**Hand-over after the visit: four-axis motion test turntable**

The customer runs a test house for seekers and navigation sensors. It equips its own halls and will take three tables a year. Its own fitters erect and maintain them with hand tools.

The table turns a sensor in heading and pitch. Independently, it carries a target simulator round the same point in heading and pitch.

**Motion**
- Payloads: sensor 130 kg, simulator 120 kg.
- Travel: heading ±50° and pitch ±30°, for both pairs.
- Drives rated for 180°/s. A continuous sine peaking at 100°/s² may run for hours.
- Angle error at rest: within 10 arc seconds per axis.

**Interfaces**
- Sensor: six M10 on a 260 mm circle and a 120 mm H7 spigot. Its reference point lies 20 mm above the mounting face.
- Simulator: up to 1.3 m wide, on M10 holes at 100 mm pitch. Its beam leaves 405 mm above its feet, adjustable by 2 mm, and must point at the sensor from at least 1.4 m away.
- Each payload needs one supply cable and one data cable.

**Hall**
- Floor area, including everything that swings: 5.5 x 4.7 m.
- Clear height: 6 m, including room for lifting parts in.
- Door: 3.6 m wide, 4 m high.
- Total mass: 25 t at most.
- Indoors, about 20 °C, three-phase 400 V. The amplifiers, controller and any cooling unit stand in a separate cabinet, outside this order.

**Safety**
- Every axis must stop by itself if the mains or an amplifier fails, from any speed reached in the test.
- People work inside the table while changing payloads, so every axis must lock at rest.
- Stop circuits follow ISO 13849.

**Cost**
- 900,000 dollars per table in material and work, without the cabinet.

**Design reasoning**

**1. The test sine sets the drives**

100°/s² is 1.745 rad/s². With payloads on, I estimate the inertias below. The lasting torque is inertia x 1.745 / √2.

| Axis | Inertia, kg m² | Needed, N m rms | Motor rated / peak, N m | Brake, N m |
|---|---|---|---|---|
| Inner heading | 630 | 780 | 1,400 / 4,000 | 2,400 |
| Inner pitch | 115 | 140 | 300 / 800 | 1,000 |
| Outer heading | 8,100 | 10,000 | 12,000 / 22,000 | 16,000 |
| Outer pitch | 2,400 | 3,000 | 3,200 / 6,200 | 4,800 |

**2. The target hangs and the sensor stands**

All four axes meet 2,450 mm above the floor. The sensor pair stands on a pedestal; the target pair hangs from a portal.

- *Target on curved rails:* ±50° at 1,575 mm is 2.75 m of rail. Ten arc seconds there is 0.076 mm, too little for a carriage on a curved track.
- *Outer yoke standing on the floor:* it would turn round a pedestal foot 1,660 mm across, so its bearing would need a larger bore than that. Hung, it needs 650 mm.

The inner pair sweeps a radius of about 1,015 mm. The target arms stay outside 1,180 mm. The beam's lower edge comes in to about 915 mm at full pitch, but it is then below the inner yoke, so the pairs turn freely past each other.

**3. Direct drive on every axis**

A reducer with one arc minute of backlash would spend six times the permitted error. Each axis therefore has frameless torque motors at 1:1 and an absolute encoder ring with two opposed heads, which cancel eccentricity. The outer motors are water-cooled.

The outer pitch has a motor and a brake at each end of its wide frame. The inner pitch needs only 140 N m, so one motor on the right and one brake on the left suffice, which serves the cost aim.

**4. Bearings and torque joints**

Crossed-roller bearings carry the headings: 500 x 700 x 70 inside and 650 x 870 x 80 outside. The outer one carries about 4.1 t, or 40 kN; its supplier must confirm the rating.

Each pitch axis has a locating bearing on the right and a floating one on the left. The outer pair stands 2,963 mm apart, so 10 K of difference moves them 0.36 mm. The floating bearing gives 1.5 mm each way.

Screw friction carries the torque at the links. The outer heading's 16 M16 on 705 mm hold 16 x 70 kN x 0.12 x 0.3525 m = 47 kN m against 22. Each outer pitch flange holds 20 x 27 kN x 0.12 x 0.112 m = 7.3 kN m against 3.1.

The hubs of the small and large brakes have too few screws for that, so four 12 mm pins carry each brake: 2,400 / 0.054 / 4 = 11.1 kN, or 98 MPa in shear. These holes are reamed through hub and shaft together, so that all four bear.

**5. Counterweights, because the motors cannot hold the target**

Twenty-six steel plates weigh 385 kg and lie 1,318 mm behind the axis: 5.0 kN m. Without them the motors would have to hold more than their rated 3.2 kN m. With the heaviest simulator about 0.5 kN m stays unbalanced; for lighter ones plates come off.

**6. A portal that passes the door**

In one piece, over its feet and drum, the portal would be 4,920 x 4,636 mm and would not pass the door. It is bolted at 3,575 mm height and at the drum.

At three a year, welded S235 plate needs no patterns. Columns are 292 x 559 mm boxes with 25.4 mm walls. The beams are 260 mm deep; even simply supported, they would sag 56,000 x 4,236³ / (48 x 210,000 x 4.31 x 10⁸) = 1 mm under the drum and what hangs from it. That sag is constant and is set out at erection.

**7. A cast pedestal that needs no facing**

A 35 mm cone with a socket panel, a hatch and a hand hole suits one grey-iron casting better than rolled heavy plate. It is bolted between 22 turned buttons, ten below and twelve on top, in seats drilled to depth, so its large faces stay as cast. This also serves the cost aim.

**8. A light cradle**

The cheeks are 100 mm aluminium 6061 with pockets 70 mm deep, which keeps the inner pitch's inertia down. The sensor flange lies 20 mm below the crossing. The simulator's plate lies 404.6 mm below it, between posts 1,600 mm apart.

**9. Stopping and locking**

- Brakes are spring-applied. Alone they slow the axes at 218, 498, 113 and 115°/s²; I count on 103 for the last, for some imbalance.
- Safety switches trip 1° beyond the travel, and buffers meet at 4° beyond. I estimate 1,500 J at worst into the outer heading's 2,500 J buffer. A power failure at speed can end on a pitch buffer, so each arm has a diaphragm under the front one and the rear one. By a rough estimate 36 kN would bend the bare arm plate at twice its yield; on the diaphragm it is 36,000 / (45 x 9.5) = 84 MPa.
- Every axis has one or two parking plungers, wired into a two-channel stop chain. The inner heading's motor can push on its plunger with 4 / 0.36 = 11 kN. That would bend a 12 mm pin at about 850 MPa, so this one has 16 mm and sees 360. Four M12 hold its block: with the twist the worst takes 3.3 kN, and friction holds 39 kN x 0.12 = 4.7 kN.

**10. Cables twist instead of sliding**

With 100° of travel at most, cables run through the hollow axes without slip rings. They part at sockets in the yoke legs, so a pitch housing comes off its yoke with at most one thin switch lead to unplug and draw out.

**Making**
- Frames: plasma- or laser-cut plate and sawn bar, welded and stress relieved. Flanges and bearing seats are finished afterwards in one setting.
- Shafts, spindles and the hubs of the small and large brakes: C45, turned and ground. Encoder hubs: C45, turned. Heading hubs: heavy S235 tube, ground.
- Pedestal: sand-cast iron. Inner yoke foot: sand-cast steel.
- Cheeks and table: routed aluminium. Caps: spun aluminium. Cable ducts: nylon powder.
- Bought: motors, bearings, brakes, encoders, switches, buffers, seals, plungers, sockets, wedges.

**Assembly and service**
1. Level the base on its 12 wedges.
2. Set pads, foot ring, buttons and pedestal.
3. Lower in the inner yoke with its drive, then the cradle with its pitch drives.
4. Erect the columns and lower the joined upper portal onto them.
5. Raise the outer yoke and finish its drive from above.
6. Bring in the target frame, weights on and locks in, and bolt it to the yoke.
7. Fit buffers, cables, hoses and covers. Balance the links.
8. Grind the foot pads to bring the inner axes to the outer ones' height, centre the pedestal, and map the angle errors.

Later, caps lift off over split grommets, and a 440 x 340 mm hatch reaches the inner heading drive. Reamed pairs stay matched.

**Check against the brief**

| Target | Verdict |
|---|---|
| Payloads and 100°/s² sine | Met by calculation, except on the outer pitch: 7 % in hand on an estimated inertia proves nothing. That inertia must be worked out part by part; above 2,560 kg m² the motors must grow |
| Travel | Met: ±50° and ±30° |
| 180°/s | Met as drive rating only. At 100°/s², headings reach √(2 x 100 x 50) = 100°/s and pitches 77°/s |
| 10 arc seconds at rest | To be tested after mapping |
| Sensor interface | Met: six M10 on 260 mm, a 120 mm H7 bore, face 20 mm below the crossing |
| Simulator | Met: 1,575 mm away, 1,466 mm free between the stops, height within its adjustment. A 20 mm locating pin stands 95 mm above the plate, and the simulator's feet must take it or clear it. For simulators that can do neither it draws out by hand, as only an O-ring holds it |
| Payload cables | Met: one supply and one data socket each |
| Floor area | Met: 4,950 x about 4,205 mm, swing included |
| Height | Met once built: 5,119 mm. On its way in, the top stator with its plate rises to about 5,340; whether hoist, hook and slings fit into the 660 left has to be worked out |
| Door | Met: the target frame needs 3,251 mm, the base 3,200 |
| Mass | Met: about 22 t, to be weighed |
| Stop on power failure | Brakes sized for it, but from full speed both outer axes can still reach their buffers; to be tested |
| Locks at rest | Met on the inner axes; the pitch pin takes only 0.8 / 0.59 = 1.4 kN. Open on the outer pitch: one pin bearing first takes 6.2 / 0.35 = 18 kN, about 575 MPa, so its supplier must confirm that or it must be thicker. Missed on the outer heading: its thin bars resist only a push by hand. Its lock must hold the motor's peak, 22 / 1.99 = 11 kN if one side bears first, which would bend a bar at about 750 MPa. A stiffer bar, its joint to the pitch housing and a thicker pin have to be worked out, and the target posts and counterweights must still clear them |
| ISO 13849 | To be assessed with the cabinet |
| Hand tools | Enough for the screws, not for grinding the foot pads: pads 4 mm thinner, with shims, must replace that, or the customer be asked for a grinder |
| Cost | Not costed; quotes and hours must be summed before release. Welded portal, single inner pitch motor and unfaced casting serve it |

Weak spots still open:
- A counterweight corner passes the column with 16 mm to spare, near 49° heading and 18° pitch. Weld tolerances must be set to keep that gap.
- During the hardest outer heading acceleration, 14.1 kN m puts 3.1 kN on each column top. That moves it 0.26 mm, which turns the portal about 24 arc seconds. The brief limits the error only at rest; the customer must be asked about motion.
The worst is the outer heading's weak lock. It holds up the release.

The model that follows does not have a stronger one yet.

design.py (build123d, millimetres) builds the pieces and their assembly, and ends with product, the parts list, where each made piece names the folder of its shop programs. Its other words: bodies: what moves as one, the first standing still; joins: how the copies of a body hold; joints: a tree, each at 0 in the pose drawn; cables: drawn only; order: each copy with the way it comes from, and how far; show: about six seconds of the product at work; yearly: how many are made in a year; spec: the ratings, loads, sizes and flows of such a product; drives: what moves each axis; tools: tool points with their payload; tolerances: datums, sizes and fits that matter, by piece. Part 1 of 5:

FILE: design.py
"""Motion simulation turntable: a sensor pair of axes on a pedestal, a target pair under a portal."""
from collections import defaultdict
from functools import cache
from itertools import product as pairs
from math import asin, atan2, cos, degrees, hypot, pi, radians, sin, sqrt, tan
from types import SimpleNamespace as Sizes

from build123d import *


# ---------------------------------------------------------------- sizes

# Plate gauges as rolled (T), and plates that are milled and ground from the next gauge (G): 2 or more off each face, or 4 or more off a welded flange's one
T2, T3, T5, T6, T10, T13, T19, T25, T38 = 1.9, 3.04, 4.76, 6.35, 9.53, 12.7, 19.05, 25.4, 38.1
G19, G25, G31, G34 = 19, 25, 31.5, 34
PITCH = {3: 0.5, 4: 0.7, 5: 0.8, 6: 1, 8: 1.25, 10: 1.5, 12: 1.75, 16: 2, 20: 2.5, 24: 2, 25: 1.5, 36: 4, 40: 1.5}
CLEAR = {3: 3.4, 4: 4.5, 5: 5.5, 6: 6.6, 8: 9, 10: 11, 12: 13.5, 16: 17.5, 20: 22, 36: 39}  # ISO 273, medium
LEAD_IN, PLAY, GROOVE_PLAY = 0.5, 0.04, 0.4  # chamfer on seats; clearance of a ground pilot and of one in a routed groove
DIAMOND_PRESS, DIAMOND_PLAY, DIAMOND_W = 0.02, 0.06, 0.76  # a diamond pin: its p6 shank over size; its lands under size
DRILL_POINT = 1 / tan(radians(59))  # its height by its radius
SOCKET_THREAD, LARGE_THREAD = 25, 40  # M25 x 1.5 and M40 x 1.5, EN 60423
AXIS_Z = 2450  # where the four axes meet
HEADING_RANGE, PITCH_RANGE, SWITCH_MARGIN, BUFFER_MARGIN = 50, 30, 1, 4

# Base
BASE_L, BASE_W, BASE_H, DECK_SEAM = 4950, 3200, 320, 600
RIB_H = 279.4
RIB_Z = BASE_H - T25 - RIB_H / 2
BASE_IN_X, BASE_IN_Y = BASE_L / 2 - T38, BASE_W / 2 - T25
BOX_W, BOX_R, BOX_Y = 203.2, 38.1, (DECK_SEAM, 1250)
MIDDLE_RIBS, OUTER_RIBS = (0, 700, 1400, 2050, 2330), (0, 810, 1620)
POCKET_X, POCKET_W, POCKET_Z, POCKET_SLOT = (405, 1215, 2025), 150, (55, 155), 36
SEAT_L = BASE_IN_Y - BOX_Y[1] - BOX_W / 2
PORT_X, PORT_Z, PORT_D = 1400, 170, 85
EYE_BLOCK, EYE_BLOCK_H = 76.2, 90
EYE_AT = (BASE_IN_X - EYE_BLOCK / 2, BASE_IN_Y - EYE_BLOCK / 2)

# Gantry; x counts from a column's outer face
COLUMN_X, COLUMN_W, COLUMN_D = 2410, 292.1, 558.8
WEB_W = COLUMN_D - 2 * T25
FOOT_Z, SPLICE_Z, BEAM_TOP, BEAM_H = BASE_H + G19 + G34, 3575, 4900, 260
COLUMN_L, LEG_Z = SPLICE_Z - G31 - FOOT_Z, SPLICE_Z + G31
FOOT_X, FOOT_Y = (-460, 50), 540
FOOT_SCREWS = [(x, s * 505) for x in (-425, -330, -240, -142, -45) for s in (1, -1)] + [(-425, s * y) for y in (50, 230, 360) for s in (1, -1)]
FOOT_DOWELS = [(-340, 400), (-340, -400)]
FRONT_RIB_X, FRONT_RIB_H, FRONT_RIB_W = (-190, -95), 1010, 190
INNER_RIB_Y, INNER_RIB_H, INNER_RIB_W = 130, 1350, (160, 75)
SPLICE_X, SPLICE_Y, GUSSET_H = -410, 345, 330
SPLICE_SCREWS = [(x, s * 315) for x in (-380, -292, -204, -116, -28) for s in (1, -1)] + [(-380, 190), (-380, -190)]
SPLICE_DOWELS = [(-345, 255), (-345, -255)]
DIAPHRAGM_Z = (1100, 1950, 2800)
BRACE_D, BRACE_TOE, BRACE_NOSE = 200, 85, 110
BRACE_WINDOW = (133, 180, 615, 40)  # from the leg, below the beam, length of a side, corner radius
PAD_X, PAD_Y = 560, 340
BEAM_END = PAD_X + G34 + G25 - COLUMN_X
FLANGE_SCREWS = [(s * 310, z) for z in (-156, -78, 0, 78, 156) for s in (1, -1)] + [(y, s * 156) for y in (-186, -62, 62, 186) for s in (1, -1)]
FLANGE_DOWELS = [(310, 39), (-310, 39)]
FLANGE_Z, FLANGE_H = BEAM_TOP - BEAM_H / 2, 360
STRAP_W, STRAP_GAP, STRAP_DROP, STRAP_R = 40, 30, 235, 8
BEAM_STRAP_X, BEAM_STRAP_Z = (-130, -665, -1200, -1735), (-30, -195)
COLUMN_STRAP_Z, COLUMN_STRAP_X = (2170, 3030, 3935, 4810), -80
LADDER_L, LADDER_W, LADDER_H, LADDER_FOOT, RUNG_PITCH, RUNG_W = 1260, 380, 48, 32, 315, 40
LADDER_Z = (1430, 2692, 4250)
LADDER_SCREWS = [(s * (LADDER_W + LADDER_FOOT + 4) / 2, z) for z in (-520, 520) for s in (1, -1)]
SOCKET_BRACKET_Z, SOCKET_Y, SOCKET_OUT = 620, (-145, -85, -40, 0, 40), 33
INLET_Y, INLET, HOOD_GAP, HOOD_FOOT = -57, (62, 110, 250), 0.6, 26  # the closed box behind the sockets: its middle
SOCKET_BRACKET_SCREWS = [(-58, INLET[1] / 2), (77, INLET[1] / 2)]
HOOD_SCREWS = [(s * (INLET[2] / 2 + 17), z) for z in (15, INLET[1] - 15) for s in (1, -1)]
HOSE_Y, HOSE_BRACKET_SCREWS = (116, 148, 180), [(-30, 48), (30, 48)]
EARTH_AT = (-225, SOCKET_BRACKET_Z - 60)
PARK_Z, PARK_X, PARK_HOLE, PARK_GAP = 1735, 1990, 14, 12

# Overhead drum
DRUM_R, DRUM_Z = 605, (4590, 4975)
SHELL_H = DRUM_Z[1] - DRUM_Z[0] - G34 - G25
SHELL_SPAN = degrees(asin(PAD_X / DRUM_R)) - 0.02
SKIRT_D, SKIRT_WALL = 965.2, 22.225
DRUM_COVER_AT, DRUM_COVER, DRUM_WINDOW = (-52, -15, 15, 52), (17, 190), (13, 120)  # degrees wide, mm high
DRUM_COVER_SCREWS = (-6.5, 6.5), (-78, 78)  # degrees, mm
DRUM_CLIP_AT, DRUM_CLIP_Z, DRUM_CLIP_L = 36, (-80, -260), 295
HANGER_R, HANGER_SCREW_AT, HANGER_DOWEL_AT, HANGER_RIB_X = 545, range(-105, -68, 6), (-110, -64), 55

# Outer yoke; z counts from the axes' crossing
YOKE_D, YOKE_X, YOKE_Z, YOKE_SPLICE = 500, (1440, 1640), (1800, 2000), 480
YOKE_CHAMFER, YOKE_R = (580, 690), (200, 300)
YOKE_FOOT = YOKE_SPLICE + G25
BOSS_D, CROWN_D, CROWN_BORE, CROWN_RIBS = 711.2, 790, 410, 16
YOKE_SPLICE_X, YOKE_SPLICE_Y = sum(YOKE_X) / 2, 300
YOKE_SCREWS = [(s * 122, y) for y in range(-240, 241, 80) for s in (1, -1)] + [(x, s * 277) for x in (-70, 0, 70) for s in (1, -1)]
YOKE_DOWELS = [(122, 280), (122, -280)]
STOP_PAD_X, STOP_PAD = 670, (160, 190)
STOP_PAD_SCREWS = [(-50, 0), (50, 0)]
YOKE_EYE = (1400, 1360)
BRACKET_AT, BRACKET_PLATE = (1542, 705), (175, 270)
BRACKET_SCREWS = [(x, z) for x in (-25, 60) for z in range(-100, 101, 50)]
BUFFER_X, BUFFER_REACH, BUFFER_L, SWITCH_X = 1335, 700, 190, 1235
BUFFER_GUSSET_Y, BUFFER_GUSSET_H = 42, 50
SWITCH_HOLE, SLEEVE_D, GRIP_D = (1500, 870), 14, 50
YOKE_COVER, YOKE_WINDOW, YOKE_PANEL_Z, SWITCH_WAY = (330, 310), (280, 260), 730, 170
YOKE_COVER_SCREWS = [(s * 153, t * 143) for s, t in pairs((-1, 0, 1), repeat=2) if s or t]
HOUSING_EYE_Y, HOUSING_SLEEVE_Y = 300, 200
# What runs down each leg: diameter; y on the column; across, up and out from the axis in the crown
LEG_LINES = {"motor": Sizes(d=14, column=SOCKET_Y[1], v=-9, w=-5, u=10, panel=-55), "trunk": Sizes(d=12, column=SOCKET_Y[2], v=8, w=-5, u=10, panel=55),
             "payload": Sizes(d=10, column=SOCKET_Y[3], v=-13, w=8, u=25, panel=-110), "feed": Sizes(d=10, column=HOSE_Y[0], v=0, w=8, u=25, panel=0),
             "return": Sizes(d=10, column=HOSE_Y[1], v=13, w=8, u=25, panel=110)}

# Target frame; y and z count from the axes' crossing
ARM_X, ARM_H, ARM_BACK, ARM_KINK, ARM_ANGLE, ARM_R = (1180, 1380), 420, 1060, -950, 40, 16
POST_X, POST_Y, POST_TOP = (800, 1030), (-1705, -1445), 70
BEAM_Z = (-670, -430)
HUB_D, ARM_EYE_Y = 620, 520
FRAME_T = T10
FRAME_COVER, FRAME_WINDOW, FRAME_COVER_X = (330, 145), (270, 90), (225, 680)
FRAME_COVER_SCREWS = [(s * 150, t * 58) for s in (1, -1) for t in (1, -1)]
TARGET_L, TARGET_LIP, TARGET_PIN = 1700, 40, (195, -90)
TARGET_SCREWS = [(x, y) for x in (-750, -250, 250, 750) for y in (-70, 70)]
TARGET_DOWELS = [(-650, 0), (650, 0)]
TARGET_GRID = [(x, y) for x in range(-700, 701, 100) for y in (-50, 50)]
TARGET_STOP_X, TARGET_STOP = 790, (114.3, 25.4, 19.05)
POST_SOCKET_Z = -250
TAIL_Z = (-270, 285)
TAIL_SCREWS = [(s * 74, z) for z in (-240, -90, 60, 245) for s in (1, -1)]
SHELF_Z, SHELF_L, WEIGHT_L, WEIGHTS, WEIGHT_BOLTS = 165, 395, 375, 13, (-110, 110)
WEIGHT_STUD = 400

# Pedestal
RING_R, RING_Z = (640, 830), BASE_H + G34
BUTTON_SEAT, BUTTON_PROUD, BUTTON_D, BUTTON_BORE = (50, 5), 6, 49.6, 28.575
PEDESTAL_Z, PEDESTAL_H, PEDESTAL_FLANGE = RING_Z + G34 + BUTTON_PROUD, 771, (790, 52)
CONE_R, CONE_WALL, PEDESTAL_MOUTH, PEDESTAL_RIM = (705, 590), 35, 425, 45
PEDESTAL_PCD, PEDESTAL_BOLTS, PEDESTAL_HOLE, WASHER = 1500, 10, 28, (44, 8)  # the holes give 4 of centring each way
RING_PARTS, RING_JACK_R, RING_JACK_AT = 5, 810, 9
CARRIER_D, CAN_D, CAN_WALL = 1170, 762, 25.4
CARRIER_SCREWS = [(sx * 540 * cos(radians(a)), sy * 540 * sin(radians(a))) for a in (32, 55, 78) for sx in (1, -1) for sy in (1, -1)]
BLOCK, BLOCK_HOLE_Z, BLOCK_SCREWS = (101.6, 63.5, 140), 120, [(-32, 0), (32, 0)]
CENTRING_R, STOP_R, STOP_LUG_W = 868, 460, 50
PANEL, PANEL_Y, PANEL_Z, PANEL_LEAN = (250, 160), -732, 160, 2
PANEL_SOCKETS = [(-75, -36), (0, -36), (75, -36), (-84, 34), (-28, 34), (28, 34), (84, 34)]
PANEL_SCREWS = [(s * 113, t * 68) for s in (1, -1) for t in (1, -1)]
HATCH, HATCH_WINDOW, HATCH_Z, HATCH_PROUD, HATCH_LEAN = (500, 400), (440, 340), 330, 11, 10
HATCH_SCREWS = [(s * 236, t * 186) for s, t in pairs((-1, 0, 1), repeat=2) if s or t]
HAND_HOLE, HAND_COVER, HAND_HOLE_Z, HAND_HOLE_AT = 240, 300, 225, -42

# Inner yoke; z counts from the axes' crossing
FORK_X, FORK_D, FORK_Z, FORK_TOP, FORK_R = (650, 870), 400, (-1075, -855), -375, (80, 200)
FOOT_D, FOOT_T, FOOT_CONE, FOOT_BORE = 720, 40, (345, 215, 145), 240
STOP_RING_PCD, FOOT_CLAMPS = 660, (280, 380)
FORK_SCREWS = [(x, s * 172) for x in (-70, 0, 70) for s in (1, -1)]
FORK_DOWELS = [(-95, 175), (-95, -175)]
BARREL_D, NECK_Y = 533.4, 140
NECK_RIB_X, STOP_RIB_X = (-35, 35), (665, 745)
SMALL_BUFFER_L, STUB_BUFFER_L = 130, 60
LOCK_Z, CRADLE_LOCK_H, FORK_SLEEVE = -540, 40, (-745, -470)
FORK_COVER, FORK_WINDOW, FORK_PANEL_Z, FORK_SOCKET_Y = (160, 290), (120, 250), -720, 45
FORK_COVER_SCREWS = [(s * 70, t * 135) for s in (1, -1) for t in (-1, 0, 1)]

# Parking locks
PLUNGER_THREAD, PLUNGER_L, PIN_D, PIN_STROKE, LOCK_GAP = 20, 30, 12, 20, 6
PLUNGER_HEX, PLUNGER_LEAD = 12, 22  # the hexagon's length; how far out the switch's lead leaves it
LOCK_FOOT, LOCK_SCREW_U = (150, 16), (100, 135)
# Each outer pitch pin takes 8 kN of the 5500 N m that the frame has with its target on and its weights off: 260 MPa in bending
PITCH_LOCK_THREAD, PITCH_LOCK_PIN, PITCH_LOCK_AT, LOCK_PAD = 24, 16, (345, 50), (57.15, 101.6, 44.45)
# The inner heading has the same plunger. Its motor's 4000 N m put 11 kN on the pin: 360 MPa in bending, and 3.3 kN on the worst screw of its block, where friction holds 4.7
HEADING_LOCK_W, HEADING_LOCK_SCREWS = 200, [(x, 0) for x in (-80, -45, 45, 80)]

# Cradle; y and z count from the axes' crossing
CHEEK_X, CHEEK_T = 475, 100
CHEEK_TOP, CHEEK_WAIST, CHEEK_BOTTOM = (250, 400), 150, (260, -560)
CHEEK_POCKETS, CHEEK_POCKET_DEPTH = [(0, 245, 220), (0, -215, 190)], 70
TABLE_Z, TABLE_W, TABLE_T, SLOT_X = -327, 520.7, 57.15, (-340, -140, 140, 340)
T_SLOT = (14, 14, 24, 10)  # DIN 650, size 14: throat, its depth, chamber, its height
TABLE_SCREW_Y, TABLE_DOWEL_Y = (-195, -65, 65, 195), (-130, 130)
RAIL, RAIL_Y, RAIL_SCREW_Z = (80, 160), 210, (-50, 50)
SPOOL_D, SPOOL_H, SPOOL_FLANGE_D, SENSOR_PCD = 203.2, 288, 300, 260
STRIKER_Y, STRIKER_X = 380, 225
TRIM_WEIGHT, TRIM_BOLTS = (101.6, 305, 234.95), (-90, 90)

# Drives
RECESS, PROUD, GROOVE, LINK_GROOVE, PILOT_D, PILOT_L, WAY_D, END_D, END_PILOT = 5, 2, 4, 3, 120, 6, 76.2, 130, 90
ROTOR_FLANGE, BRAKE_HUB, END_PCD, SPINDLE_D, SPINDLE_PCD = 15, 25, 108, 222, 180
DRIVE_PIN, SEAL_SQUEEZE, STATOR_PLAY = (12, 24), 1.8, 0.1
BRAKE_PIN_L, HUB_RECESS = 35, 3.5  # a drive pin in a brake hub ends just under the encoder hub, which keeps it in.
OUTLET_H, OUTLET_L, OUTLET_PITCH, NOTCH_H, NIPPLE = 16, 30, 18, 45, (26, 50)  # a pitch stator's lead outlet and its notch; a hose nipple
SCALE_D, SCALE_H, SCALE_LIFT, CAM_R, SWITCH_AT = 150, 10, 4, (66, 100), 60
HEAD, HEAD_SCREWS = (17, 36, 13), [(84.5, -12), (84.5, 12)]
SWITCH, SWITCH_SCREWS = (40, 18, 24), [(116, 0), (134, 0)]
BOARD, BOARD_T, BOARD_Y, BOARD_LIFT = (120, 60), 1.6, -140, 8
BOARD_SCREWS = [(s * 55, t * 25) for s in (1, -1) for t in (1, -1)]
BOARD_PLUGS = {"J1": (26, -20), "J2": (34, 23), "J3": (-34, 23), "J4": (53, 9), "J5": (-53, 9), "J6": (0, 22), "J7": (-53, -9), "J8": (53, -9)}
BRAKE_LEAD = (-110, -55)
CAP_R, CAP_TOP_R, CAP_FLANGE_R, CAP_H, CAP_SHOULDER, CAP_BEND, CAP_PCD = 205, 165, 228, 110, 84, 6.5, 440
CAP_NOTCH, CAP_HOLE_Z = (52, 71), 42
GROMMET_WALL, GROMMET_LIP = 4, 2.5
DUCT_W, DUCT_H, DUCT_WALL, DUCT_EAR = 64, 78, 3, 42
NECK_LANE, DUCT_LANE, LEAD_LANE = 185, 14, 12  # where the cables run in a pitch housing's neck; how far off a duct's middle the thick and the thin ones lie
ELBOW_D, ELBOW_H, ELBOW_L = 54, 42, 90
PARK_BAR_SCREWS = (-285, -325)
# spline: root, tip, teeth, radius at the root. disc: from the brake's open end, thickness. kg: body, disc, hub if bought. Each disc floats 6 or more each way on its hub's spline.
HUB_SPLINE, SPLINE_LEAD_IN = (126, 138, 22, 3.5), 3  # the small and the large brakes are bought without a hub, and take the same one
SMALL_BRAKE = Sizes(name="Small brake", d=300, length=70, pcd=260, screw=10, count=4, spline=HUB_SPLINE, disc=(16.5, 12), torque=1000, watts=72, kg=(16, 4))
LARGE_BRAKE = Sizes(name="Large brake", d=400, length=90, pcd=350, screw=12, count=4, spline=HUB_SPLINE, disc=(16.5, 12), torque=2400, watts=72, kg=(45, 9))
HEADING_BRAKE = Sizes(name="Heading brake", d=640, length=260, pcd=560, screw=16, count=12, spline=(320, 340, 32, 0), disc=(20, 60), torque=16000, watts=240, kg=(270, 55, 55))
HEADING_HUB, HEADING_HUB_PCD = (240, 420, 25), 375  # that brake's hub stands on the rotor disc: bore, flange, its thickness
HEADING_HUB_SLOT = (18, 16 + PLAY)  # for its second dowel: along the radius, and across.


def drive(**given):
    """The sizes of one drive, with the heights that follow from them."""
    a = Sizes(**given)
    a.heading = "heading" in a.name
    a.seat = a.gap + G34 - RECESS
    a.disc = a.seat + a.width + PROUD
    a.disc_top = a.disc + (G34 - LINK_GROOVE if a.heading else G19)
    a.shaft_end = a.depth - min(a.brake.length, LARGE_BRAKE.length) + 10
    a.nose = a.shaft_end + (0 if a.brake is HEADING_BRAKE else BRAKE_HUB)
    a.face = a.depth + a.plate_t
    a.rotor_pcd, a.stator_pcd = (a.rotor[0] + a.rotor[1]) / 2, (a.rotor[2] + 3 + a.stator) / 2
    return a


# bearing: bore, split between the rings, outside. rotor: flange bore, bore, outside. kg: bearing, stator, rotor.
# rated, peak: of one motor, N m. With their payloads the axes have 630, 115, 8100 and 2400 kg m2; a lasting sine of 100 degrees/s2 asks 780, 140, 10000
# and 3000 N m rms. The outer motors are cooled by water, and their rated torque is a shear of 32 and 45 kPa in the gap.
# lengths: of the screws through the inner ring, the outer ring, the rotor, into the stator and round the end plate. outlet: its height and width
A1 = drive(name="Inner heading", gap=133, depth=476, bearing=(500, 600, 700), width=70, pcd=(552, 652), screw=12, count=16, hub=(508, 596.5), spigot=512,
           rotor=(330, 420, 480), stator=565, motor_screw=10, motor_count=8, plate_d=CAN_D, plate_t=G25, plate_pcd=660, plate_screw=10, plate_count=12,
           lengths=(280, 75, 30, 40, 45), brake=LARGE_BRAKE, rated=1400, peak=4000, amps=25, kg=(82, 82, 55), cooled=False)
A2 = drive(name="Inner pitch", gap=75, depth=295, bearing=(150, 196, 240), width=40, pcd=(172, 219), screw=8, count=12, hub=(WAY_D, 190),
           rotor=(206, 260, 310), stator=385, motor_screw=8, motor_count=8, plate_d=530, plate_t=G19, plate_pcd=484, plate_screw=8, plate_count=8,
           lengths=(190, 45, 30, 30, 40), brake=SMALL_BRAKE, rated=300, peak=800, amps=10, kg=(6, 28, 17), cooled=False, duct=292, outlet=(220, 30))
A3 = drive(name="Outer heading", gap=20, depth=494, bearing=(650, 750, 870), width=80, pcd=(705, 812), screw=16, count=16, hub=(660.4, 749), spigot=664,
           rotor=(750, 840, 900), stator=1010, motor_screw=12, motor_count=24, plate_d=1110, plate_t=G34, plate_pcd=1074, plate_screw=12, plate_count=12,
           lengths=(190, 90, 40, 50, 60), brake=HEADING_BRAKE, rated=12000, peak=22000, amps=125, kg=(160, 330, 200), cooled=True)
A4 = drive(name="Outer pitch", gap=25, depth=265, bearing=(200, 250, 300), width=45, pcd=(224, 277), screw=10, count=20, hub=(WAY_D, 248),
           rotor=(330, 410, 460), stator=530, motor_screw=10, motor_count=12, plate_d=600, plate_t=G25, plate_pcd=572, plate_screw=10, plate_count=8,
           lengths=(140, 50, 30, 40, 45), brake=LARGE_BRAKE, rated=1600, peak=3100, amps=30, kg=(11, 52, 38), cooled=True, duct=375, outlet=(160, 56))
A1_Z, A3_Z = AXIS_Z + FORK_Z[0] - FOOT_T + LINK_GROOVE, AXIS_Z + YOKE_Z[1] + G34 - LINK_GROOVE
A2_X, A4_X = CHEEK_X + CHEEK_T, ARM_X[1] + G25
PITCH_STOP, HEADING_STOP = PITCH_RANGE + BUFFER_MARGIN, HEADING_RANGE + BUFFER_MARGIN


# ---------------------------------------------------------------- sketching and hole features

def polar(r, angle):
    return r * cos(radians(angle)), r * sin(radians(angle))


def spun(point, angle):
    """A point of the plane, turned about the origin."""
    return polar(hypot(*point), degrees(atan2(point[1], point[0])) + angle)


def circle_of(pcd, count, first=0.5):
    """Evenly spaced points; the first lies so many steps from the x axis."""
    return [polar(pcd / 2, 360 * (k + first) / count) for k in range(count)]


def shifted(points, x=0, y=0):
    return [(u + x, v + y) for u, v in points]


def outline(*corners):
    """A face through corners (x, y), or (x, y, radius) where they are rounded."""
    at, ends, edges = [Vector(*c[:2]) for c in corners], [], []
    for k, corner in enumerate(corners):
        back, on = (at[k - 1] - at[k]).normalized(), (at[(k + 1) % len(at)] - at[k]).normalized()
        r, half = corner[2] if len(corner) > 2 else 0, radians(back.get_angle(on)) / 2
        ends.append((at[k] + back * r / tan(half), at[k] + on * r / tan(half)))
        if r:
            edges.append(Edge.make_three_point_arc(ends[k][0], at[k] + (back + on).normalized() * (r / sin(half) - r), ends[k][1]))
    edges += [Edge.make_line(ends[k - 1][1], ends[k][0]) for k in range(len(at))]
    face = Face(Wire.combine(edges)[0])
    return face if face.normal_at().Z > 0 else -face


def bent(path, t, r=0):
    """The section of a sheet that lies left of a path; corners are (x, y) with inside radius r, or (x, y, own radius)."""
    at, near, far = [Vector(*c[:2]) for c in path], [], []
    for k, p in enumerate(at):
        a, b = (p - at[k - 1] if k else at[1] - p).normalized(), (at[k + 1] - p if k < len(at) - 1 else p - at[k - 1]).normalized()
        q, turn = p + Vector(-a.Y - b.Y, a.X + b.X) * t / (1 + a.dot(b)), a.cross(b).Z
        inside = path[k][2] if len(path[k]) > 2 else r
        radii = (0, 0) if abs(turn) < 1e-9 else (inside + t, inside) if turn > 0 else (inside, inside + t)
        near.append((p.X, p.Y, radii[0]))
        far.append((q.X, q.Y, radii[1]))
    return outline(*near, *far[::-1])


def arc_section(r, t, span):
    """The section of a sheet rolled to inside radius r, span degrees wide about the y axis."""
    rims = [[polar(radius, 90 + k * span / 2) for k in (-1, 0, 1)] for radius in (r + t, r)]
    return Face(Wire([Edge.make_three_point_arc(*rims[0]), Edge.make_line(rims[0][2], rims[1][2]),
                      Edge.make_three_point_arc(*rims[1][::-1]), Edge.make_line(rims[1][0], rims[0][0])]))


@cache
def revolved(*profile):
    """A solid about z from its half section (r, z), or (r, z, radius) at rounded corners."""
    return Solid.revolve(Plane.XZ * outline(*profile), 360, Axis.Z)


def aim(point, way, x=None):
    """The place at a point whose z axis points that way."""
    return Location(Plane(origin=point, z_dir=way, x_dir=x))


def cut(tool, points, on=Location()):
    with Locations(*[on * Pos(*p) for p in points]):
        add(tool, mode=Mode.SUBTRACT)


def holes(d, points, on=Location(), deep=400):
    """Plain holes, or tapped ones at their major diameter, so deep to both sides of a plane."""
    cut(revolved((0, -deep), (d / 2, -deep), (d / 2, deep), (0, deep)), points, on)


def tapped(size, depth, points, on):
    """Blind threads into a face; the drill goes three pitches deeper."""
    core, end = round(size - PITCH[size] + 0.01, 1) / 2, depth + 3 * PITCH[size]
    cut(revolved((0, 0), (size / 2, 0), (size / 2, -depth), (core, -depth), (core, -end), (0, -end - core * DRILL_POINT)), points, on)


def reamer_drill(d):
    return round(d - (0.2 if d <= 13 else 0.5), 1)


def reamed(d, depth, points, on, through=True):
    """H7 dowel holes with a lead-in, from a face."""
    floor = [(0, -depth)] if through else [(reamer_drill(d) / 2, -depth), (0, -depth - reamer_drill(d) / 2 * DRILL_POINT)]
    cut(revolved((0, 0), (d / 2 + LEAD_IN, 0), (d / 2, -LEAD_IN), (d / 2, -depth), *floor), points, on)


def countersunk(size, depth, points, on):
    """Clearance holes for ISO 10642 heads."""
    head, r = 1.12 * size, CLEAR[size] / 2
    cut(revolved((0, 0), (head, 0), (r, r - head), (r, -depth), (0, -depth)), points, on)


def seat(inner, outer, depth, on):
    """A round groove or recess between two diameters, with lead-ins."""
    a, b = inner / 2, outer / 2
    side = [(a, -depth), (a, -LEAD_IN), (a - LEAD_IN, 0)] if inner else [(0, -depth), (0, 0)]
    cut(revolved((b + LEAD_IN, 0), (b, -LEAD_IN), (b, -depth), *side), [(0, 0)], on)


def top(z):
    return Pos(0, 0, z)


def under(z):
    return Pos(0, 0, z) * Rot(180, 0, 0)


def flat_piece(t, face, *windows, drilled=()):
    """A plate about its middle plane: outline, windows, and (diameter, points) of its holes."""
    with BuildPart() as plate:
        with BuildSketch():
            add(face)
            for window in windows:
                add(window, mode=Mode.SUBTRACT)
        extrude(amount=t / 2, both=True)
        for d, points in drilled:
            holes(d, points)
    return plate.part


def rectangle(w, h, r=0, x=0, y=0):
    return outline(*[(x + s * w / 2, y + t * h / 2, r) for s, t in ((-1, -1), (1, -1), (1, 1), (-1, 1))])


def disc(d, x=0, y=0):
    return Pos(x, y) * Face(Wire.make_circle(d / 2))


RIGHT, LEFT, REAR, FRONT, UP, DOWN = (1, 0, 0), (-1, 0, 0), (0, 1, 0), (0, -1, 0), (0, 0, 1), (0, 0, -1)
CAN_SCREWS, CAN_DOWELS = circle_of(CAN_D - CAN_WALL, 12), circle_of(CAN_D - CAN_WALL, 2, 0)
PEDESTAL_SCREWS, HAND_COVER_SCREWS = circle_of(PEDESTAL_PCD, PEDESTAL_BOLTS, 0), circle_of(HAND_COVER - 26, 6, 0)
HANGER_SCREWS, HANGER_DOWELS = ([polar(HANGER_R, angle) for angle in angles] for angles in (HANGER_SCREW_AT, HANGER_DOWEL_AT))
PARK_LEAD = (SOCKET_Y[4], PARK_Z + PARK_GAP + PLUNGER_L + PLUNGER_HEX / 2)  # where the parking switch's lead crosses the column


# ---------------------------------------------------------------- base

def make_middle_deck():
    with BuildPart() as deck:
        with BuildSketch():
            Rectangle(BASE_L / 2, 2 * DECK_SEAM, align=(Align.MIN, Align.CENTER))
        extrude(amount=T25 / 2, both=True)
        holes(20, shifted(FOOT_SCREWS, COLUMN_X) + [(x, y) for x, y in PEDESTAL_SCREWS if x > 0 and abs(y) < DECK_SEAM])
        holes(12, [(CENTRING_R, x) for x, _ in BLOCK_SCREWS])
    return deck.part


def make_outer_deck():
    x, y = BASE_L / 2, BASE_W / 2
    with BuildPart() as deck:
        with BuildSketch():
            add(outline((0, DECK_SEAM), (x, DECK_SEAM), (x, y - T38), (x - T38, y), (0, y)))
        extrude(amount=T25 / 2, both=True)
        holes(CLEAR[36], [EYE_AT])
        holes(20, [(u, v) for u, v in PEDESTAL_SCREWS if u > 0 and v > DECK_SEAM])
        holes(12, [(BLOCK_SCREWS[1][0], CENTRING_R)])
    return deck.part


def make_base_side():
    with BuildPart() as side:
        with BuildSketch():
            Rectangle(BASE_IN_X, RIB_H, align=(Align.MIN, Align.CENTER))
            with Locations(*[(x, sum(POCKET_Z) / 2 - RIB_Z) for x in POCKET_X]):
                RectangleRounded(POCKET_W, POCKET_Z[1] - POCKET_Z[0], 6, mode=Mode.SUBTRACT)
                Rectangle(POCKET_SLOT, RIB_H, align=(Align.CENTER, Align.MAX), mode=Mode.SUBTRACT)
        extrude(amount=T25 / 2, both=True)
        holes(PORT_D, [(PORT_X, PORT_Z - RIB_Z)])
    return side.part


def make_base_end():
    y = BASE_W / 2
    return flat_piece(RIB_H, outline((-T38 / 2, -y), (T38 / 2, T38 - y), (T38 / 2, y - T38), (-T38 / 2, y)))


def make_base_beam():
    with BuildPart() as beam:
        with BuildSketch():
            RectangleRounded(BOX_W, RIB_H, BOX_R)
            RectangleRounded(BOX_W - 2 * T19, RIB_H - 2 * T19, BOX_R - T19, mode=Mode.SUBTRACT)
        extrude(amount=BASE_IN_X, both=True)
        holes(14, [(0, 0)], aim((0, -RIB_H / 2, 300), FRONT), 2 * T19)  # vent
    return beam.part


def make_middle_rib():
    return flat_piece(T19, rectangle(2 * BOX_Y[0] - BOX_W, RIB_H), disc(120, -250), disc(120, 250))


def make_outer_rib():
    return flat_piece(T19, rectangle(BOX_Y[1] - BOX_Y[0] - BOX_W, RIB_H), disc(120))


def make_wedge_seat():
    return flat_piece(T38, rectangle(220, SEAT_L), drilled=[(16, [(0, 0)])])


def make_eye_block():
    with BuildPart() as block:
        Box(EYE_BLOCK, EYE_BLOCK, EYE_BLOCK_H)
        tapped(36, 58, [(0, 0)], top(EYE_BLOCK_H / 2))
    return block.part


# ---------------------------------------------------------------- gantry

COLUMN_MID = FOOT_Z + COLUMN_L / 2
LEG_WEB_L = BEAM_TOP - T25 - LEG_Z


def make_column_face():
    straps = [(COLUMN_STRAP_X + COLUMN_W / 2, z - COLUMN_MID) for z in COLUMN_STRAP_Z if z < SPLICE_Z]
    return flat_piece(T25, rectangle(COLUMN_W, COLUMN_L), drilled=[(10, straps)])


def make_column_outer_web():
    inlet = SOCKET_BRACKET_Z - COLUMN_MID
    screws = [p for z in LADDER_Z[:2] for p in shifted(LADDER_SCREWS, y=z - COLUMN_MID)] + shifted([EARTH_AT], y=-COLUMN_MID)
    screws += shifted(SOCKET_BRACKET_SCREWS, INLET_Y, inlet) + shifted(HOSE_BRACKET_SCREWS, HOSE_Y[1], inlet)
    return flat_piece(T25, rectangle(WEB_W, COLUMN_L), drilled=[(8, screws), (6, shifted(HOOD_SCREWS, INLET_Y, inlet)), (SLEEVE_D, shifted([PARK_LEAD], y=-COLUMN_MID))])


def make_column_inner_web():
    return flat_piece(T25, rectangle(WEB_W, COLUMN_L), drilled=[(SLEEVE_D, shifted([PARK_LEAD], y=-COLUMN_MID))])


def make_column_diaphragm():
    return flat_piece(T13, rectangle(COLUMN_W - 2 * T25, WEB_W), disc(120))


def foot_plate(t):
    with BuildPart() as foot:
        with BuildSketch():
            add(rectangle(FOOT_X[1] - FOOT_X[0], 2 * FOOT_Y, 10, sum(FOOT_X) / 2))
        extrude(amount=t / 2, both=True)
        holes(120, [(-COLUMN_W / 2, 0)])
        holes(CLEAR[20], FOOT_SCREWS)
        reamed(16, t, FOOT_DOWELS, top(t / 2))
    return foot.part


def make_column_foot():
    return foot_plate(G34)


def make_column_seat():
    """Welded on the deck; the two are then machined in one plane."""
    return foot_plate(G19)


def make_front_rib():
    return flat_piece(T19, outline((0, 0), (FRONT_RIB_W, 0), (FRONT_RIB_W, 25), (25, FRONT_RIB_H), (0, FRONT_RIB_H)))


def make_inner_rib():
    return flat_piece(T25, outline((0, 0), (INNER_RIB_W[0], 0), (INNER_RIB_W[1], INNER_RIB_H), (0, INNER_RIB_H)))


def splice_flange(screw_hole):
    with BuildPart() as flange:
        with BuildSketch():
            add(rectangle(-SPLICE_X, 2 * SPLICE_Y, 8, SPLICE_X / 2))
        extrude(amount=G31 / 2, both=True)
        holes(120, [(-COLUMN_W / 2, 0)])
        holes(screw_hole, SPLICE_SCREWS)
        reamed(16, G31, SPLICE_DOWELS, top(G31 / 2))
    return flange.part


def make_column_flange():
    return splice_flange(20)


def make_leg_flange():
    return splice_flange(CLEAR[20])


def make_splice_gusset():
    return flat_piece(T25, outline((0, 0), (0, -GUSSET_H), (45, -GUSSET_H), (-SPLICE_X - COLUMN_W - 8, 0)), disc(38, 55, -75))


def make_parking_bracket():
    reach = COLUMN_X - COLUMN_W - PARK_X
    with BuildPart() as bracket:
        with BuildSketch():
            add(outline((0, 0), (reach + 30, 0), (reach + 30, PLUNGER_L), (reach - 25, PLUNGER_L), (60, 110), (0, 110)))
        extrude(amount=T38 / 2, both=True)
        holes(PLUNGER_THREAD, [(0, 0)], aim((reach, 0, 0), REAR))
    return bracket.part


def make_gantry_face():
    """Beam and leg in one; the origin is the portal's top corner."""
    leg = LEG_Z - BEAM_TOP
    with BuildPart() as face:
        with BuildSketch():
            add(outline((0, 0), (BEAM_END, 0), (BEAM_END, -BEAM_H), (-COLUMN_W, -BEAM_H), (-COLUMN_W, leg), (0, leg)))
        extrude(amount=T25 / 2, both=True)
        holes(10, [(x, z) for x in BEAM_STRAP_X for z in BEAM_STRAP_Z] + [(COLUMN_STRAP_X, z - BEAM_TOP) for z in COLUMN_STRAP_Z if z > SPLICE_Z])
    return face.part


def make_beam_top():
    return flat_piece(T25, rectangle(WEB_W, -BEAM_END))


def make_beam_bottom():
    return flat_piece(T25, rectangle(WEB_W, -BEAM_END - COLUMN_W + T25))


def make_leg_outer_web():
    return flat_piece(T25, rectangle(WEB_W, LEG_WEB_L), drilled=[(8, shifted(LADDER_SCREWS, y=LADDER_Z[2] - LEG_Z - LEG_WEB_L / 2))])


def make_leg_inner_web():
    return flat_piece(T25, rectangle(WEB_W, BEAM_TOP - BEAM_H - LEG_Z))


def make_beam_diaphragm():
    return flat_piece(T13, rectangle(WEB_W, BEAM_H - 2 * T25), disc(100))


def make_beam_flange():
    with BuildPart() as flange:
        with BuildSketch():
            RectangleRounded(2 * PAD_Y, FLANGE_H, 8)
        extrude(amount=G25 / 2, both=True)
        holes(100, [(0, 0)])
        holes(CLEAR[20], FLANGE_SCREWS)
        reamed(16, G25, FLANGE_DOWELS, top(G25 / 2))
    return flange.part


# The knee brace counts from the corner between leg and beam, x toward the middle
BRACE_H = BEAM_TOP - BEAM_H - LEG_Z
BRACE_L = BRACE_TOE + BRACE_H - BRACE_NOSE
BRACE_CORNERS = [(BRACE_WINDOW[0] + u, -BRACE_WINDOW[1] - v) for u, v in ((0, 0), (BRACE_WINDOW[2], 0), (0, BRACE_WINDOW[2]))]
STEEL_BEND = 21


def make_brace_face():
    return flat_piece(T13, outline((0, 0), (0, -BRACE_H), (BRACE_TOE, -BRACE_H), (BRACE_L, -BRACE_NOSE, STEEL_BEND + T13), (BRACE_L, 0)),
                      outline(*[(*p, BRACE_WINDOW[3]) for p in BRACE_CORNERS]))


def make_brace_strip():
    return flat_piece(BRACE_D - 2 * T13, bent([(BRACE_TOE, -BRACE_H), (BRACE_L, -BRACE_NOSE), (BRACE_L, 0)], T13, STEEL_BEND))


def make_brace_liner():
    a, b, c = BRACE_CORNERS
    x, y = (b[0] + c[0]) / 2, (b[1] + c[1]) / 2
    return flat_piece(BRACE_D - 2 * T13, bent([(x - 0.4, y - 0.4), c, a, b, (x + 0.4, y + 0.4)], T5, BRACE_WINDOW[3]))


def make_beam_strap():
    y = COLUMN_D / 2
    with BuildPart() as strap:
        extrude(bent([(-y, -STRAP_DROP), (-y, STRAP_GAP), (y, STRAP_GAP), (y, -STRAP_DROP)], T6, STRAP_R), STRAP_W / 2, both=True)
        holes(CLEAR[10], [(z, 0) for z in BEAM_STRAP_Z], aim((0, 0, 0), RIGHT, REAR))
    return strap.part


def make_column_strap():
    y, end, out = COLUMN_D / 2, COLUMN_STRAP_X - 20, LADDER_H + 2
    with BuildPart() as strap:
        extrude(bent([(end, y), (out, y), (out, -y), (end, -y)], T6, STRAP_R), STRAP_W / 2, both=True)
        holes(CLEAR[10], [(0, 0)], aim((COLUMN_STRAP_X, 0, 0), REAR))
    return strap.part


def make_cable_ladder():
    y, foot, out = LADDER_W / 2, LADDER_W / 2 + LADDER_FOOT, LADDER_H - T2
    with BuildPart() as ladder:
        extrude(bent([(0, foot), (0, y), (out, y), (out, -y), (0, -y), (0, -foot)], T2, 3), LADDER_L / 2, both=True)
        with BuildSketch(Plane.YZ.offset(LADDER_H)):
            with GridLocations(0, RUNG_PITCH, 1, round(LADDER_L / RUNG_PITCH)):
                RectangleRounded(LADDER_W - 60, RUNG_PITCH - RUNG_W, 10)
        extrude(amount=-T2, mode=Mode.SUBTRACT)
        holes(CLEAR[8], LADDER_SCREWS, Location(Plane.YZ), 5)
    return ladder.part


def make_socket_bracket(first_thread):
    """A channel with the sockets below and the cables' glands above; the hood closes it."""
    out, height, width = INLET
    with BuildPart() as bracket:
        extrude(bent([(out, height), (0, height), (0, 0), (out, 0)], T5, 5), width / 2, both=True)
        holes(CLEAR[8], [(z, -y) for y, z in SOCKET_BRACKET_SCREWS], aim((0, 0, 0), RIGHT, REAR), 10)
        shelves = aim((0, 0, INLET_Y), REAR, RIGHT)
        holes(first_thread, [(SOCKET_OUT, SOCKET_Y[0])], shelves)
        holes(SOCKET_THREAD, [(SOCKET_OUT, y) for y in SOCKET_Y[1:]], shelves)
    return bracket.part


def make_socket_hood():
    y, out = INLET[2] / 2 + HOOD_GAP, INLET[0] + HOOD_GAP
    with BuildPart() as hood:
        extrude(bent([(0, y + HOOD_FOOT), (0, y), (out, y), (out, -y), (0, -y), (0, -y - HOOD_FOOT)], T2, 2), INLET[1] / 2, both=True)
        holes(CLEAR[6], shifted(HOOD_SCREWS, y=-INLET[1] / 2), Location(Plane.YZ), 5)
    return hood.part


def make_hose_bracket():
    with BuildPart() as bracket:
        extrude(bent([(0, 70), (0, 0), (INLET[0], 0)], T5, 5), 50, both=True)
        holes(CLEAR[8], [(z, y) for y, z in HOSE_BRACKET_SCREWS], aim((0, 0, 0), RIGHT, REAR), 10)
        holes(SOCKET_THREAD, [(SOCKET_OUT, y - HOSE_Y[1]) for y in HOSE_Y], aim((0, 0, 0), REAR, RIGHT), 10)
    return bracket.part


# ---------------------------------------------------------------- overhead drum

def drum_ring(t, bore):
    with BuildPart() as ring:
        with BuildSketch():
            Circle(DRUM_R)
            Rectangle(2 * PAD_X, 2 * DRUM_R + 2, mode=Mode.INTERSECT)
        extrude(amount=t)
        holes(bore, [(0, 0)])
    return ring.part


def make_drum_floor():
    with BuildPart() as floor:
        add(drum_ring(G34, SKIRT_D - 2 * SKIRT_WALL))
        holes(20, [(x, s * y) for x, y in HANGER_SCREWS for s in (1, -1)])
        reamed(20, G34, [(x, s * y) for x, y in HANGER_DOWELS for s in (1, -1)], under(0))
    return floor.part


def make_drum_top():
    with BuildPart() as ring:
        add(drum_ring(G25, A3.stator))
        seat(0, A3.stator, G25, top(G25))  # guides and seats the stator
        holes(A3.plate_screw, circle_of(A3.plate_pcd, A3.plate_count))
        reamed(12, G25, circle_of(A3.plate_pcd, 2), top(G25))
    return ring.part


def radial(angle, r, z):
    """The place on a cylinder about z, so many degrees from the y axis, looking out."""
    return aim((*polar(r, 90 + angle), z), (*polar(1, 90 + angle), 0))


SHELL_MID = DRUM_Z[0] + G34 + SHELL_H / 2


def make_drum_shell():
    with BuildPart() as shell:
        extrude(arc_section(DRUM_R - T13, T13, 2 * SHELL_SPAN), SHELL_H / 2, both=True)
        for angle in DRUM_COVER_AT:
            extrude(Rot(0, 0, angle) * arc_section(DRUM_R - 20, 30, DRUM_WINDOW[0]), DRUM_WINDOW[1] / 2, both=True, mode=Mode.SUBTRACT)
            for beside, z in pairs(*DRUM_COVER_SCREWS):
                holes(6, [(0, 0)], radial(angle + beside, DRUM_R, z), 20)
        for angle in (-DRUM_CLIP_AT, DRUM_CLIP_AT):
            for z in DRUM_CLIP_Z:
                holes(10, [(0, 0)], radial(angle, DRUM_R, DRUM_Z[1] + z - SHELL_MID), 20)
    return shell.part


def make_drum_cover():
    with BuildPart() as cover:
        extrude(arc_section(DRUM_R, T3, DRUM_COVER[0]), DRUM_COVER[1] / 2, both=True)
        for beside, z in pairs(*DRUM_COVER_SCREWS):
            holes(CLEAR[6], [(0, 0)], radial(beside, DRUM_R, z), 20)
    return cover.part


def make_drum_clip():
    with BuildPart() as clip:
        extrude(bent([(-42, 12), (0, 12), (0, -DRUM_CLIP_L)], T6, STRAP_R), STRAP_W / 2, both=True)
        holes(CLEAR[10], [(z, 0) for z in DRUM_CLIP_Z], aim((0, 0, 0), RIGHT, REAR), 20)
    return clip.part


def make_drum_pad():
    with BuildPart() as pad:
        with BuildSketch():
            add(rectangle(2 * PAD_Y, DRUM_Z[1] - DRUM_Z[0], 8, y=sum(DRUM_Z) / 2 - FLANGE_Z))
        extrude(amount=G34 / 2, both=True)
        holes(100, [(0, 0)])
        holes(20, FLANGE_SCREWS)
        reamed(16, G34, FLANGE_DOWELS, top(G34 / 2))
    return pad.part


def tube(d, wall, length):
    with BuildPart() as piece:
        with BuildSketch():
            Circle(d / 2)
            Circle(d / 2 - wall, mode=Mode.SUBTRACT)
        extrude(amount=length)
    return piece.part


def make_drum_skirt():
    return tube(SKIRT_D, SKIRT_WALL, DRUM_Z[0] - A3_Z - A3.gap - G34)


# Where the buffer for the crown's stop pad has its foot, and which way that foot lies from the pad
CROWN_Z = AXIS_Z + YOKE_Z[1] - 45
HANGER_WAY = spun((0, -1), -HEADING_STOP)
HANGER_AT = spun((STOP_PAD_X, -YOKE_D / 2 - T25 - BUFFER_L), -HEADING_STOP)
HANGER_DROP = DRUM_Z[0] - T38 - CROWN_Z


def make_hanger_plate():
    """The buffer's 75 kN, 220 off the screws' middle, puts 42 kN on the worst of them."""
    with BuildPart() as plate:
        with BuildSketch():
            add(outline((-240, -400), (-240, -540, 20), (-130, -860, 10), (0, -960, 10), (150, -860, 10), (295, -520, 20), (295, -380)))
            Circle(SKIRT_D / 2 + 12, mode=Mode.SUBTRACT)
        extrude(amount=T38 / 2, both=True)
        holes(CLEAR[20], HANGER_SCREWS)
        reamed(20, T38, HANGER_DOWELS, top(T38 / 2))
    return plate.part


def make_hanger_seat():
    return flat_piece(T25, outline((-75, HANGER_DROP), (-75, -65, 20), (75, -65, 20), (75, HANGER_DROP)), drilled=[(20, [(0, 0)])])


def make_hanger_rib():
    return flat_piece(T19, outline((0, 0), (0, -HANGER_DROP - 40), (20, -HANGER_DROP - 40), (80, -30), (80, 0)))


# ---------------------------------------------------------------- outer yoke

YOKE_WEB = YOKE_D - 2 * T13
BOSS_X = sqrt((BOSS_D / 2) ** 2 - (YOKE_WEB / 2) ** 2)


def yoke_path(k, t=0):
    """The inner (0) or outer (1) line of half the arch, from the splice to the crown's boss."""
    x, z, r = YOKE_X[k], YOKE_Z[k], YOKE_R[k] - t
    return [(x, YOKE_FOOT), (x, z - YOKE_CHAMFER[k], r), (x - YOKE_CHAMFER[k], z, r), (BOSS_X, z)]


def make_yoke_face():
    with BuildPart() as face:
        extrude(outline(*yoke_path(1), *yoke_path(0)[::-1]), T13 / 2, both=True)
        holes(12, shifted(BRACKET_SCREWS, *BRACKET_AT) + [YOKE_EYE])
        holes(10, shifted(STOP_PAD_SCREWS, STOP_PAD_X, sum(YOKE_Z) / 2))
        holes(SLEEVE_D, [SWITCH_HOLE])
    return face.part


def yoke_wrap(path, z, hand_holes=()):
    with BuildPart() as wrap:
        extrude(bent(path, T13), YOKE_WEB / 2, both=True)
        holes(BOSS_D, [(0, 0)], aim((0, z, 0), REAR), 20)
        for place in hand_holes:
            extrude(place * rectangle(*YOKE_WINDOW, 30), -T13, mode=Mode.SUBTRACT)
            holes(6, YOKE_COVER_SCREWS, place, 20)
    return wrap.part


# The hand holes in the outer wrap: one at the leg's socket panel, one in the slope
YOKE_COVERS = [aim((YOKE_X[1], YOKE_PANEL_Z, 0), RIGHT, UP), aim((YOKE_X[1] - YOKE_CHAMFER[1] / 2, YOKE_Z[1] - YOKE_CHAMFER[1] / 2, 0), (1, 1, 0), UP)]


def make_yoke_outer_wrap():
    return yoke_wrap(yoke_path(1, T13), YOKE_Z[1], YOKE_COVERS)

def make_yoke_cover():
    return flat_piece(T3, rectangle(*YOKE_COVER, 10), drilled=[(CLEAR[6], YOKE_COVER_SCREWS)])


def make_yoke_panel():
    """The harness parts here, above the splice."""
    return flat_piece(T10, rectangle(YOKE_X[1] - YOKE_X[0] - 2 * T13, YOKE_WEB),
                      drilled=[(SOCKET_THREAD, [(0, line.panel) for line in LEG_LINES.values()]), (30, [(SWITCH_HOLE[0] - YOKE_SPLICE_X, s * SWITCH_WAY) for s in (1, -1)])])


def make_yoke_inner_wrap():
    return yoke_wrap(yoke_path(0)[::-1], YOKE_Z[0])


def make_yoke_diaphragm():
    return flat_piece(T10, rectangle(YOKE_X[1] - YOKE_X[0] - 2 * T13, YOKE_WEB), rectangle(110, 300, 50))


def yoke_splice(screw_hole):
    with BuildPart() as flange:
        with BuildSketch():
            RectangleRounded(280, 2 * YOKE_SPLICE_Y, 8)
            RectangleRounded(120, 260, 40, mode=Mode.SUBTRACT)
        extrude(amount=G25 / 2, both=True)
        holes(screw_hole, YOKE_SCREWS)
        reamed(10, G25, YOKE_DOWELS, top(G25 / 2))
    return flange.part


def make_yoke_flange():
    return yoke_splice(CLEAR[12])


def make_crown_boss():
    height = YOKE_Z[1] - YOKE_Z[0]
    with BuildPart() as boss:
        add(tube(BOSS_D, T19, height))
        holes(GRIP_D, [(0, 0)], aim((0, 0, height / 2), RIGHT))
    return boss.part


def make_crown_ring():
    with BuildPart() as ring:
        add(tube(CROWN_D, (CROWN_D - CROWN_BORE) / 2, G34))
        seat(A3.hub[0] - 2, A3.hub[1] + GROOVE_PLAY, LINK_GROOVE, top(G34))
        holes(A3.screw, circle_of(A3.pcd[0], A3.count))
        reamed(12, G34 - LINK_GROOVE, [(A3.pcd[0] / 2, 0)], top(G34 - LINK_GROOVE))
        holes(9, circle_of(540, 8))
    return ring.part


def make_crown_rib():
    inner, outer = CROWN_BORE / 2 + 4, BOSS_D / 2 - T19 - 0.1
    return flat_piece(T13, outline((inner, 0), (outer, 0), (outer, YOKE_Z[1] - YOKE_Z[0]), (inner, YOKE_Z[1] - YOKE_Z[0])))


def make_crown_floor():
    return tube(BOSS_D, (BOSS_D - CROWN_BORE) / 2, T13)


def make_stop_pad():
    with BuildPart() as pad:
        with BuildSketch():
            RectangleRounded(*STOP_PAD, 8)
        extrude(amount=T25)
        countersunk(10, T25, STOP_PAD_SCREWS, top(T25))
    return pad.part


# The pitch buffer's seat, in (y, z) from the axis; it looks square at the arm's top when that has swung to the stop
SEAT_AT = spun((BUFFER_REACH, ARM_H / 2 + BUFFER_L), PITCH_STOP)
BRACKET_WEB_X = BRACKET_AT[0] - BRACKET_PLATE[0] / 2 + 24
SEAT_ROOT = BRACKET_WEB_X - T38 / 2 - BUFFER_X
SEAT_W = SEAT_ROOT + BUFFER_X - SWITCH_X + 40
LIMIT_SCREWS = [(0, -22), (0, 22)]


def make_buffer_plate():
    return flat_piece(T19, rectangle(*BRACKET_PLATE, 8), drilled=[(CLEAR[12], BRACKET_SCREWS)])


def make_buffer_web():
    y = YOKE_D / 2 + T19
    rim = [spun((BUFFER_REACH + u, ARM_H / 2 + BUFFER_L + v), PITCH_STOP) for u, v in ((80, -30), (80, T25 + BUFFER_GUSSET_H + 10))]
    return flat_piece(T38, outline((y, BRACKET_AT[1] - 120), (*rim[0], 10), (*rim[1], 10), (y, BRACKET_AT[1] + 120)))


def make_buffer_seat():
    """The origin is the buffer's thread."""
    switch = SWITCH_X - BUFFER_X
    return flat_piece(T25, rectangle(SEAT_W, 130, 8, switch - 40 + SEAT_W / 2),
                      drilled=[(20, [(0, 0)]), (CLEAR[5], shifted(LIMIT_SCREWS, switch)), (14, [(switch, 0)])])


def make_buffer_gusset():
    """With two of them the buffer's 36 kN bend the seat's root by 95 MPa."""
    return flat_piece(T19, outline((-50, 0), (SEAT_ROOT, 0), (SEAT_ROOT, BUFFER_GUSSET_H), (SEAT_ROOT - 40, BUFFER_GUSSET_H), (-50, 12)))


# ---------------------------------------------------------------- pitch housings; y points from the axis to the neck

def clamp_holes(a):
    """They hold a carrier down while its seat is cut. The motor can closes the inner heading's; the others are tapped and plugged."""
    return circle_of(a.bearing[2] + 28, 4)


def grease_points(a):
    """Under the grease holes of a slewing bearing's outer ring. The pitch bearings are sealed and greased for life."""
    return circle_of(a.pcd[1], 4) if a.heading else []


def carrier(a, face):
    """The plate that carries a drive's bearing."""
    with BuildPart() as plate:
        extrude(face, G34)
        holes(a.bearing[1] + 4, [(0, 0)])
        seat(0, a.bearing[2] + PLAY, RECESS, top(G34))
        holes(a.screw, circle_of(a.pcd[1], a.count))
        holes(9 if a is A1 else 10, clamp_holes(a))
        if a.heading:
            tapped(6, 10, grease_points(a), under(0))
            holes(6 - PITCH[6], grease_points(a))
    return plate.part


def housing_outline(a):
    with BuildSketch() as sketch:
        if a is A1:
            Circle(CAN_D / 2)
        elif a is A4:
            Circle(a.plate_d / 2)
            Rectangle(a.plate_d, YOKE_SPLICE - G25, align=(Align.CENTER, Align.MIN))
        else:
            Circle(BARREL_D / 2)
            Rectangle(2 * NECK_Y, -FORK_TOP - G25, align=(Align.CENTER, Align.MIN))
    return sketch.sketch


def make_bearing_wall(a):
    return carrier(a, housing_outline(a))


def make_motor_wall(a, stock=0):
    """Its bore guides the stator 16 before that reaches the magnets, and seats it; the notch passes a pitch stator's outlet and leads."""
    with BuildPart() as wall:
        extrude(housing_outline(a), G25)
        seat(0, a.stator - 2 * stock, G25, top(G25) * Rot(0, 0, 90))
        if not a.heading:
            extrude(rectangle(a.outlet[1] + 8, 2 * NOTCH_H, 10, y=a.stator / 2), G25, mode=Mode.SUBTRACT)
            holes(44, [(0, a.duct)])
        holes(a.plate_screw, circle_of(a.plate_pcd, a.plate_count))
        reamed(12, G25, circle_of(a.plate_pcd, 2, 0), top(G25))
        if a is A1:  # screwed on after the bearing, which wouldn't pass its bore
            countersunk(8, G25, CAN_SCREWS, top(G25))
            reamed(12, G25, CAN_DOWELS, top(G25))
    return wall.part


def between_walls(a):
    return a.depth - a.gap - G34 - G25


def make_housing_wrap():
    r = A4.plate_d / 2
    with BuildPart() as wrap:
        with BuildSketch():
            Circle(r)
            Circle(r - T13, mode=Mode.SUBTRACT)
            Rectangle(2 * r, r, align=(Align.CENTER, Align.MIN), mode=Mode.SUBTRACT)
            with Locations((r - T13 / 2, 0), (T13 / 2 - r, 0)):
                Rectangle(T13, YOKE_SPLICE - G25, align=(Align.CENTER, Align.MIN))
        extrude(amount=between_walls(A4) / 2, both=True)
        holes(12, [(0, 0)], aim((0, HOUSING_EYE_Y, 0), RIGHT))
        holes(SLEEVE_D, [(0, 0)], aim((0, HOUSING_SLEEVE_Y, 0), RIGHT))
    return wrap.part


def make_lock_lug():
    """Carries the outer pitch's plunger, behind the bearing wall; the origin is its thread."""
    root = A4.plate_d / 2 - PITCH_LOCK_AT[0]
    return flat_piece(T38, outline((root, -45), (35, -45, 25), (35, 45, 25), (root, 45)), drilled=[(PITCH_LOCK_THREAD, [(0, 0)])])


def make_lock_pad():
    with BuildPart() as pad:
        Box(*LOCK_PAD, align=(Align.CENTER, Align.CENTER, Align.MIN))
        reamed(PITCH_LOCK_PIN, PIN_STROKE, [(0, 0)], top(LOCK_PAD[2]), through=False)  # takes the pitch plunger
    return pad.part


def make_housing_flange():
    return yoke_splice(12)


def make_housing_barrel():
    with BuildPart() as barrel:
        add(tube(BARREL_D, T13, between_walls(A2)))
        holes(45, [(0, 0)], aim((0, BARREL_D / 2, A2.outlet[0] - A2.gap - G34), REAR), 30)  # passes the motor's plug
    return barrel.part


NECK_H = -FORK_TOP - G25 - sqrt((BARREL_D / 2) ** 2 - (NECK_Y - T13) ** 2)


def make_neck_plate():
    return flat_piece(T13, rectangle(between_walls(A2), NECK_H))


def make_neck_rib():
    foot = -FORK_TOP - G25
    return flat_piece(T13, outline((NECK_Y, foot), (NECK_Y, 120), (FORK_D / 2, 120), (FORK_D / 2, foot)) - disc(BARREL_D))


def fork_splice(screw_hole):
    with BuildPart() as flange:
        with BuildSketch():
            Rectangle(FORK_X[1] - FORK_X[0], FORK_D)
            with Locations((8, 0)):
                RectangleRounded(120, 160, 40, mode=Mode.SUBTRACT)
        extrude(amount=G25 / 2, both=True)
        holes(screw_hole, FORK_SCREWS)
        reamed(10, G25, FORK_DOWELS, top(G25 / 2))
    return flange.part


def make_neck_flange():
    return fork_splice(CLEAR[12])


# The cradle's buffer seat, in (y, z) from the axis; the striker's ear comes down square on the buffer
def stop_point(along, down):
    return spun((STRIKER_Y + along, CHEEK_TOP[1] - SMALL_BUFFER_L - down), -PITCH_STOP)


def make_stop_rib():
    return flat_piece(T19, outline((200, -150), (420, -130, 20), stop_point(55, T19), stop_point(-55, T19), (200, 70)) - disc(BARREL_D))


def make_stop_seat():
    return flat_piece(T19, rectangle(STOP_RIB_X[1] - STOP_RIB_X[0] + T19, 110), drilled=[(16, [(0, 0)])])


# ---------------------------------------------------------------- target frame

ARM_WEB = ARM_H - 2 * FRAME_T
POST_D = POST_Y[1] - POST_Y[0] - 2 * FRAME_T
ARM_MID = sum(ARM_X) / 2
SLOPE = degrees(atan2(ARM_H / 2 - FRAME_T - POST_TOP, POST_D))
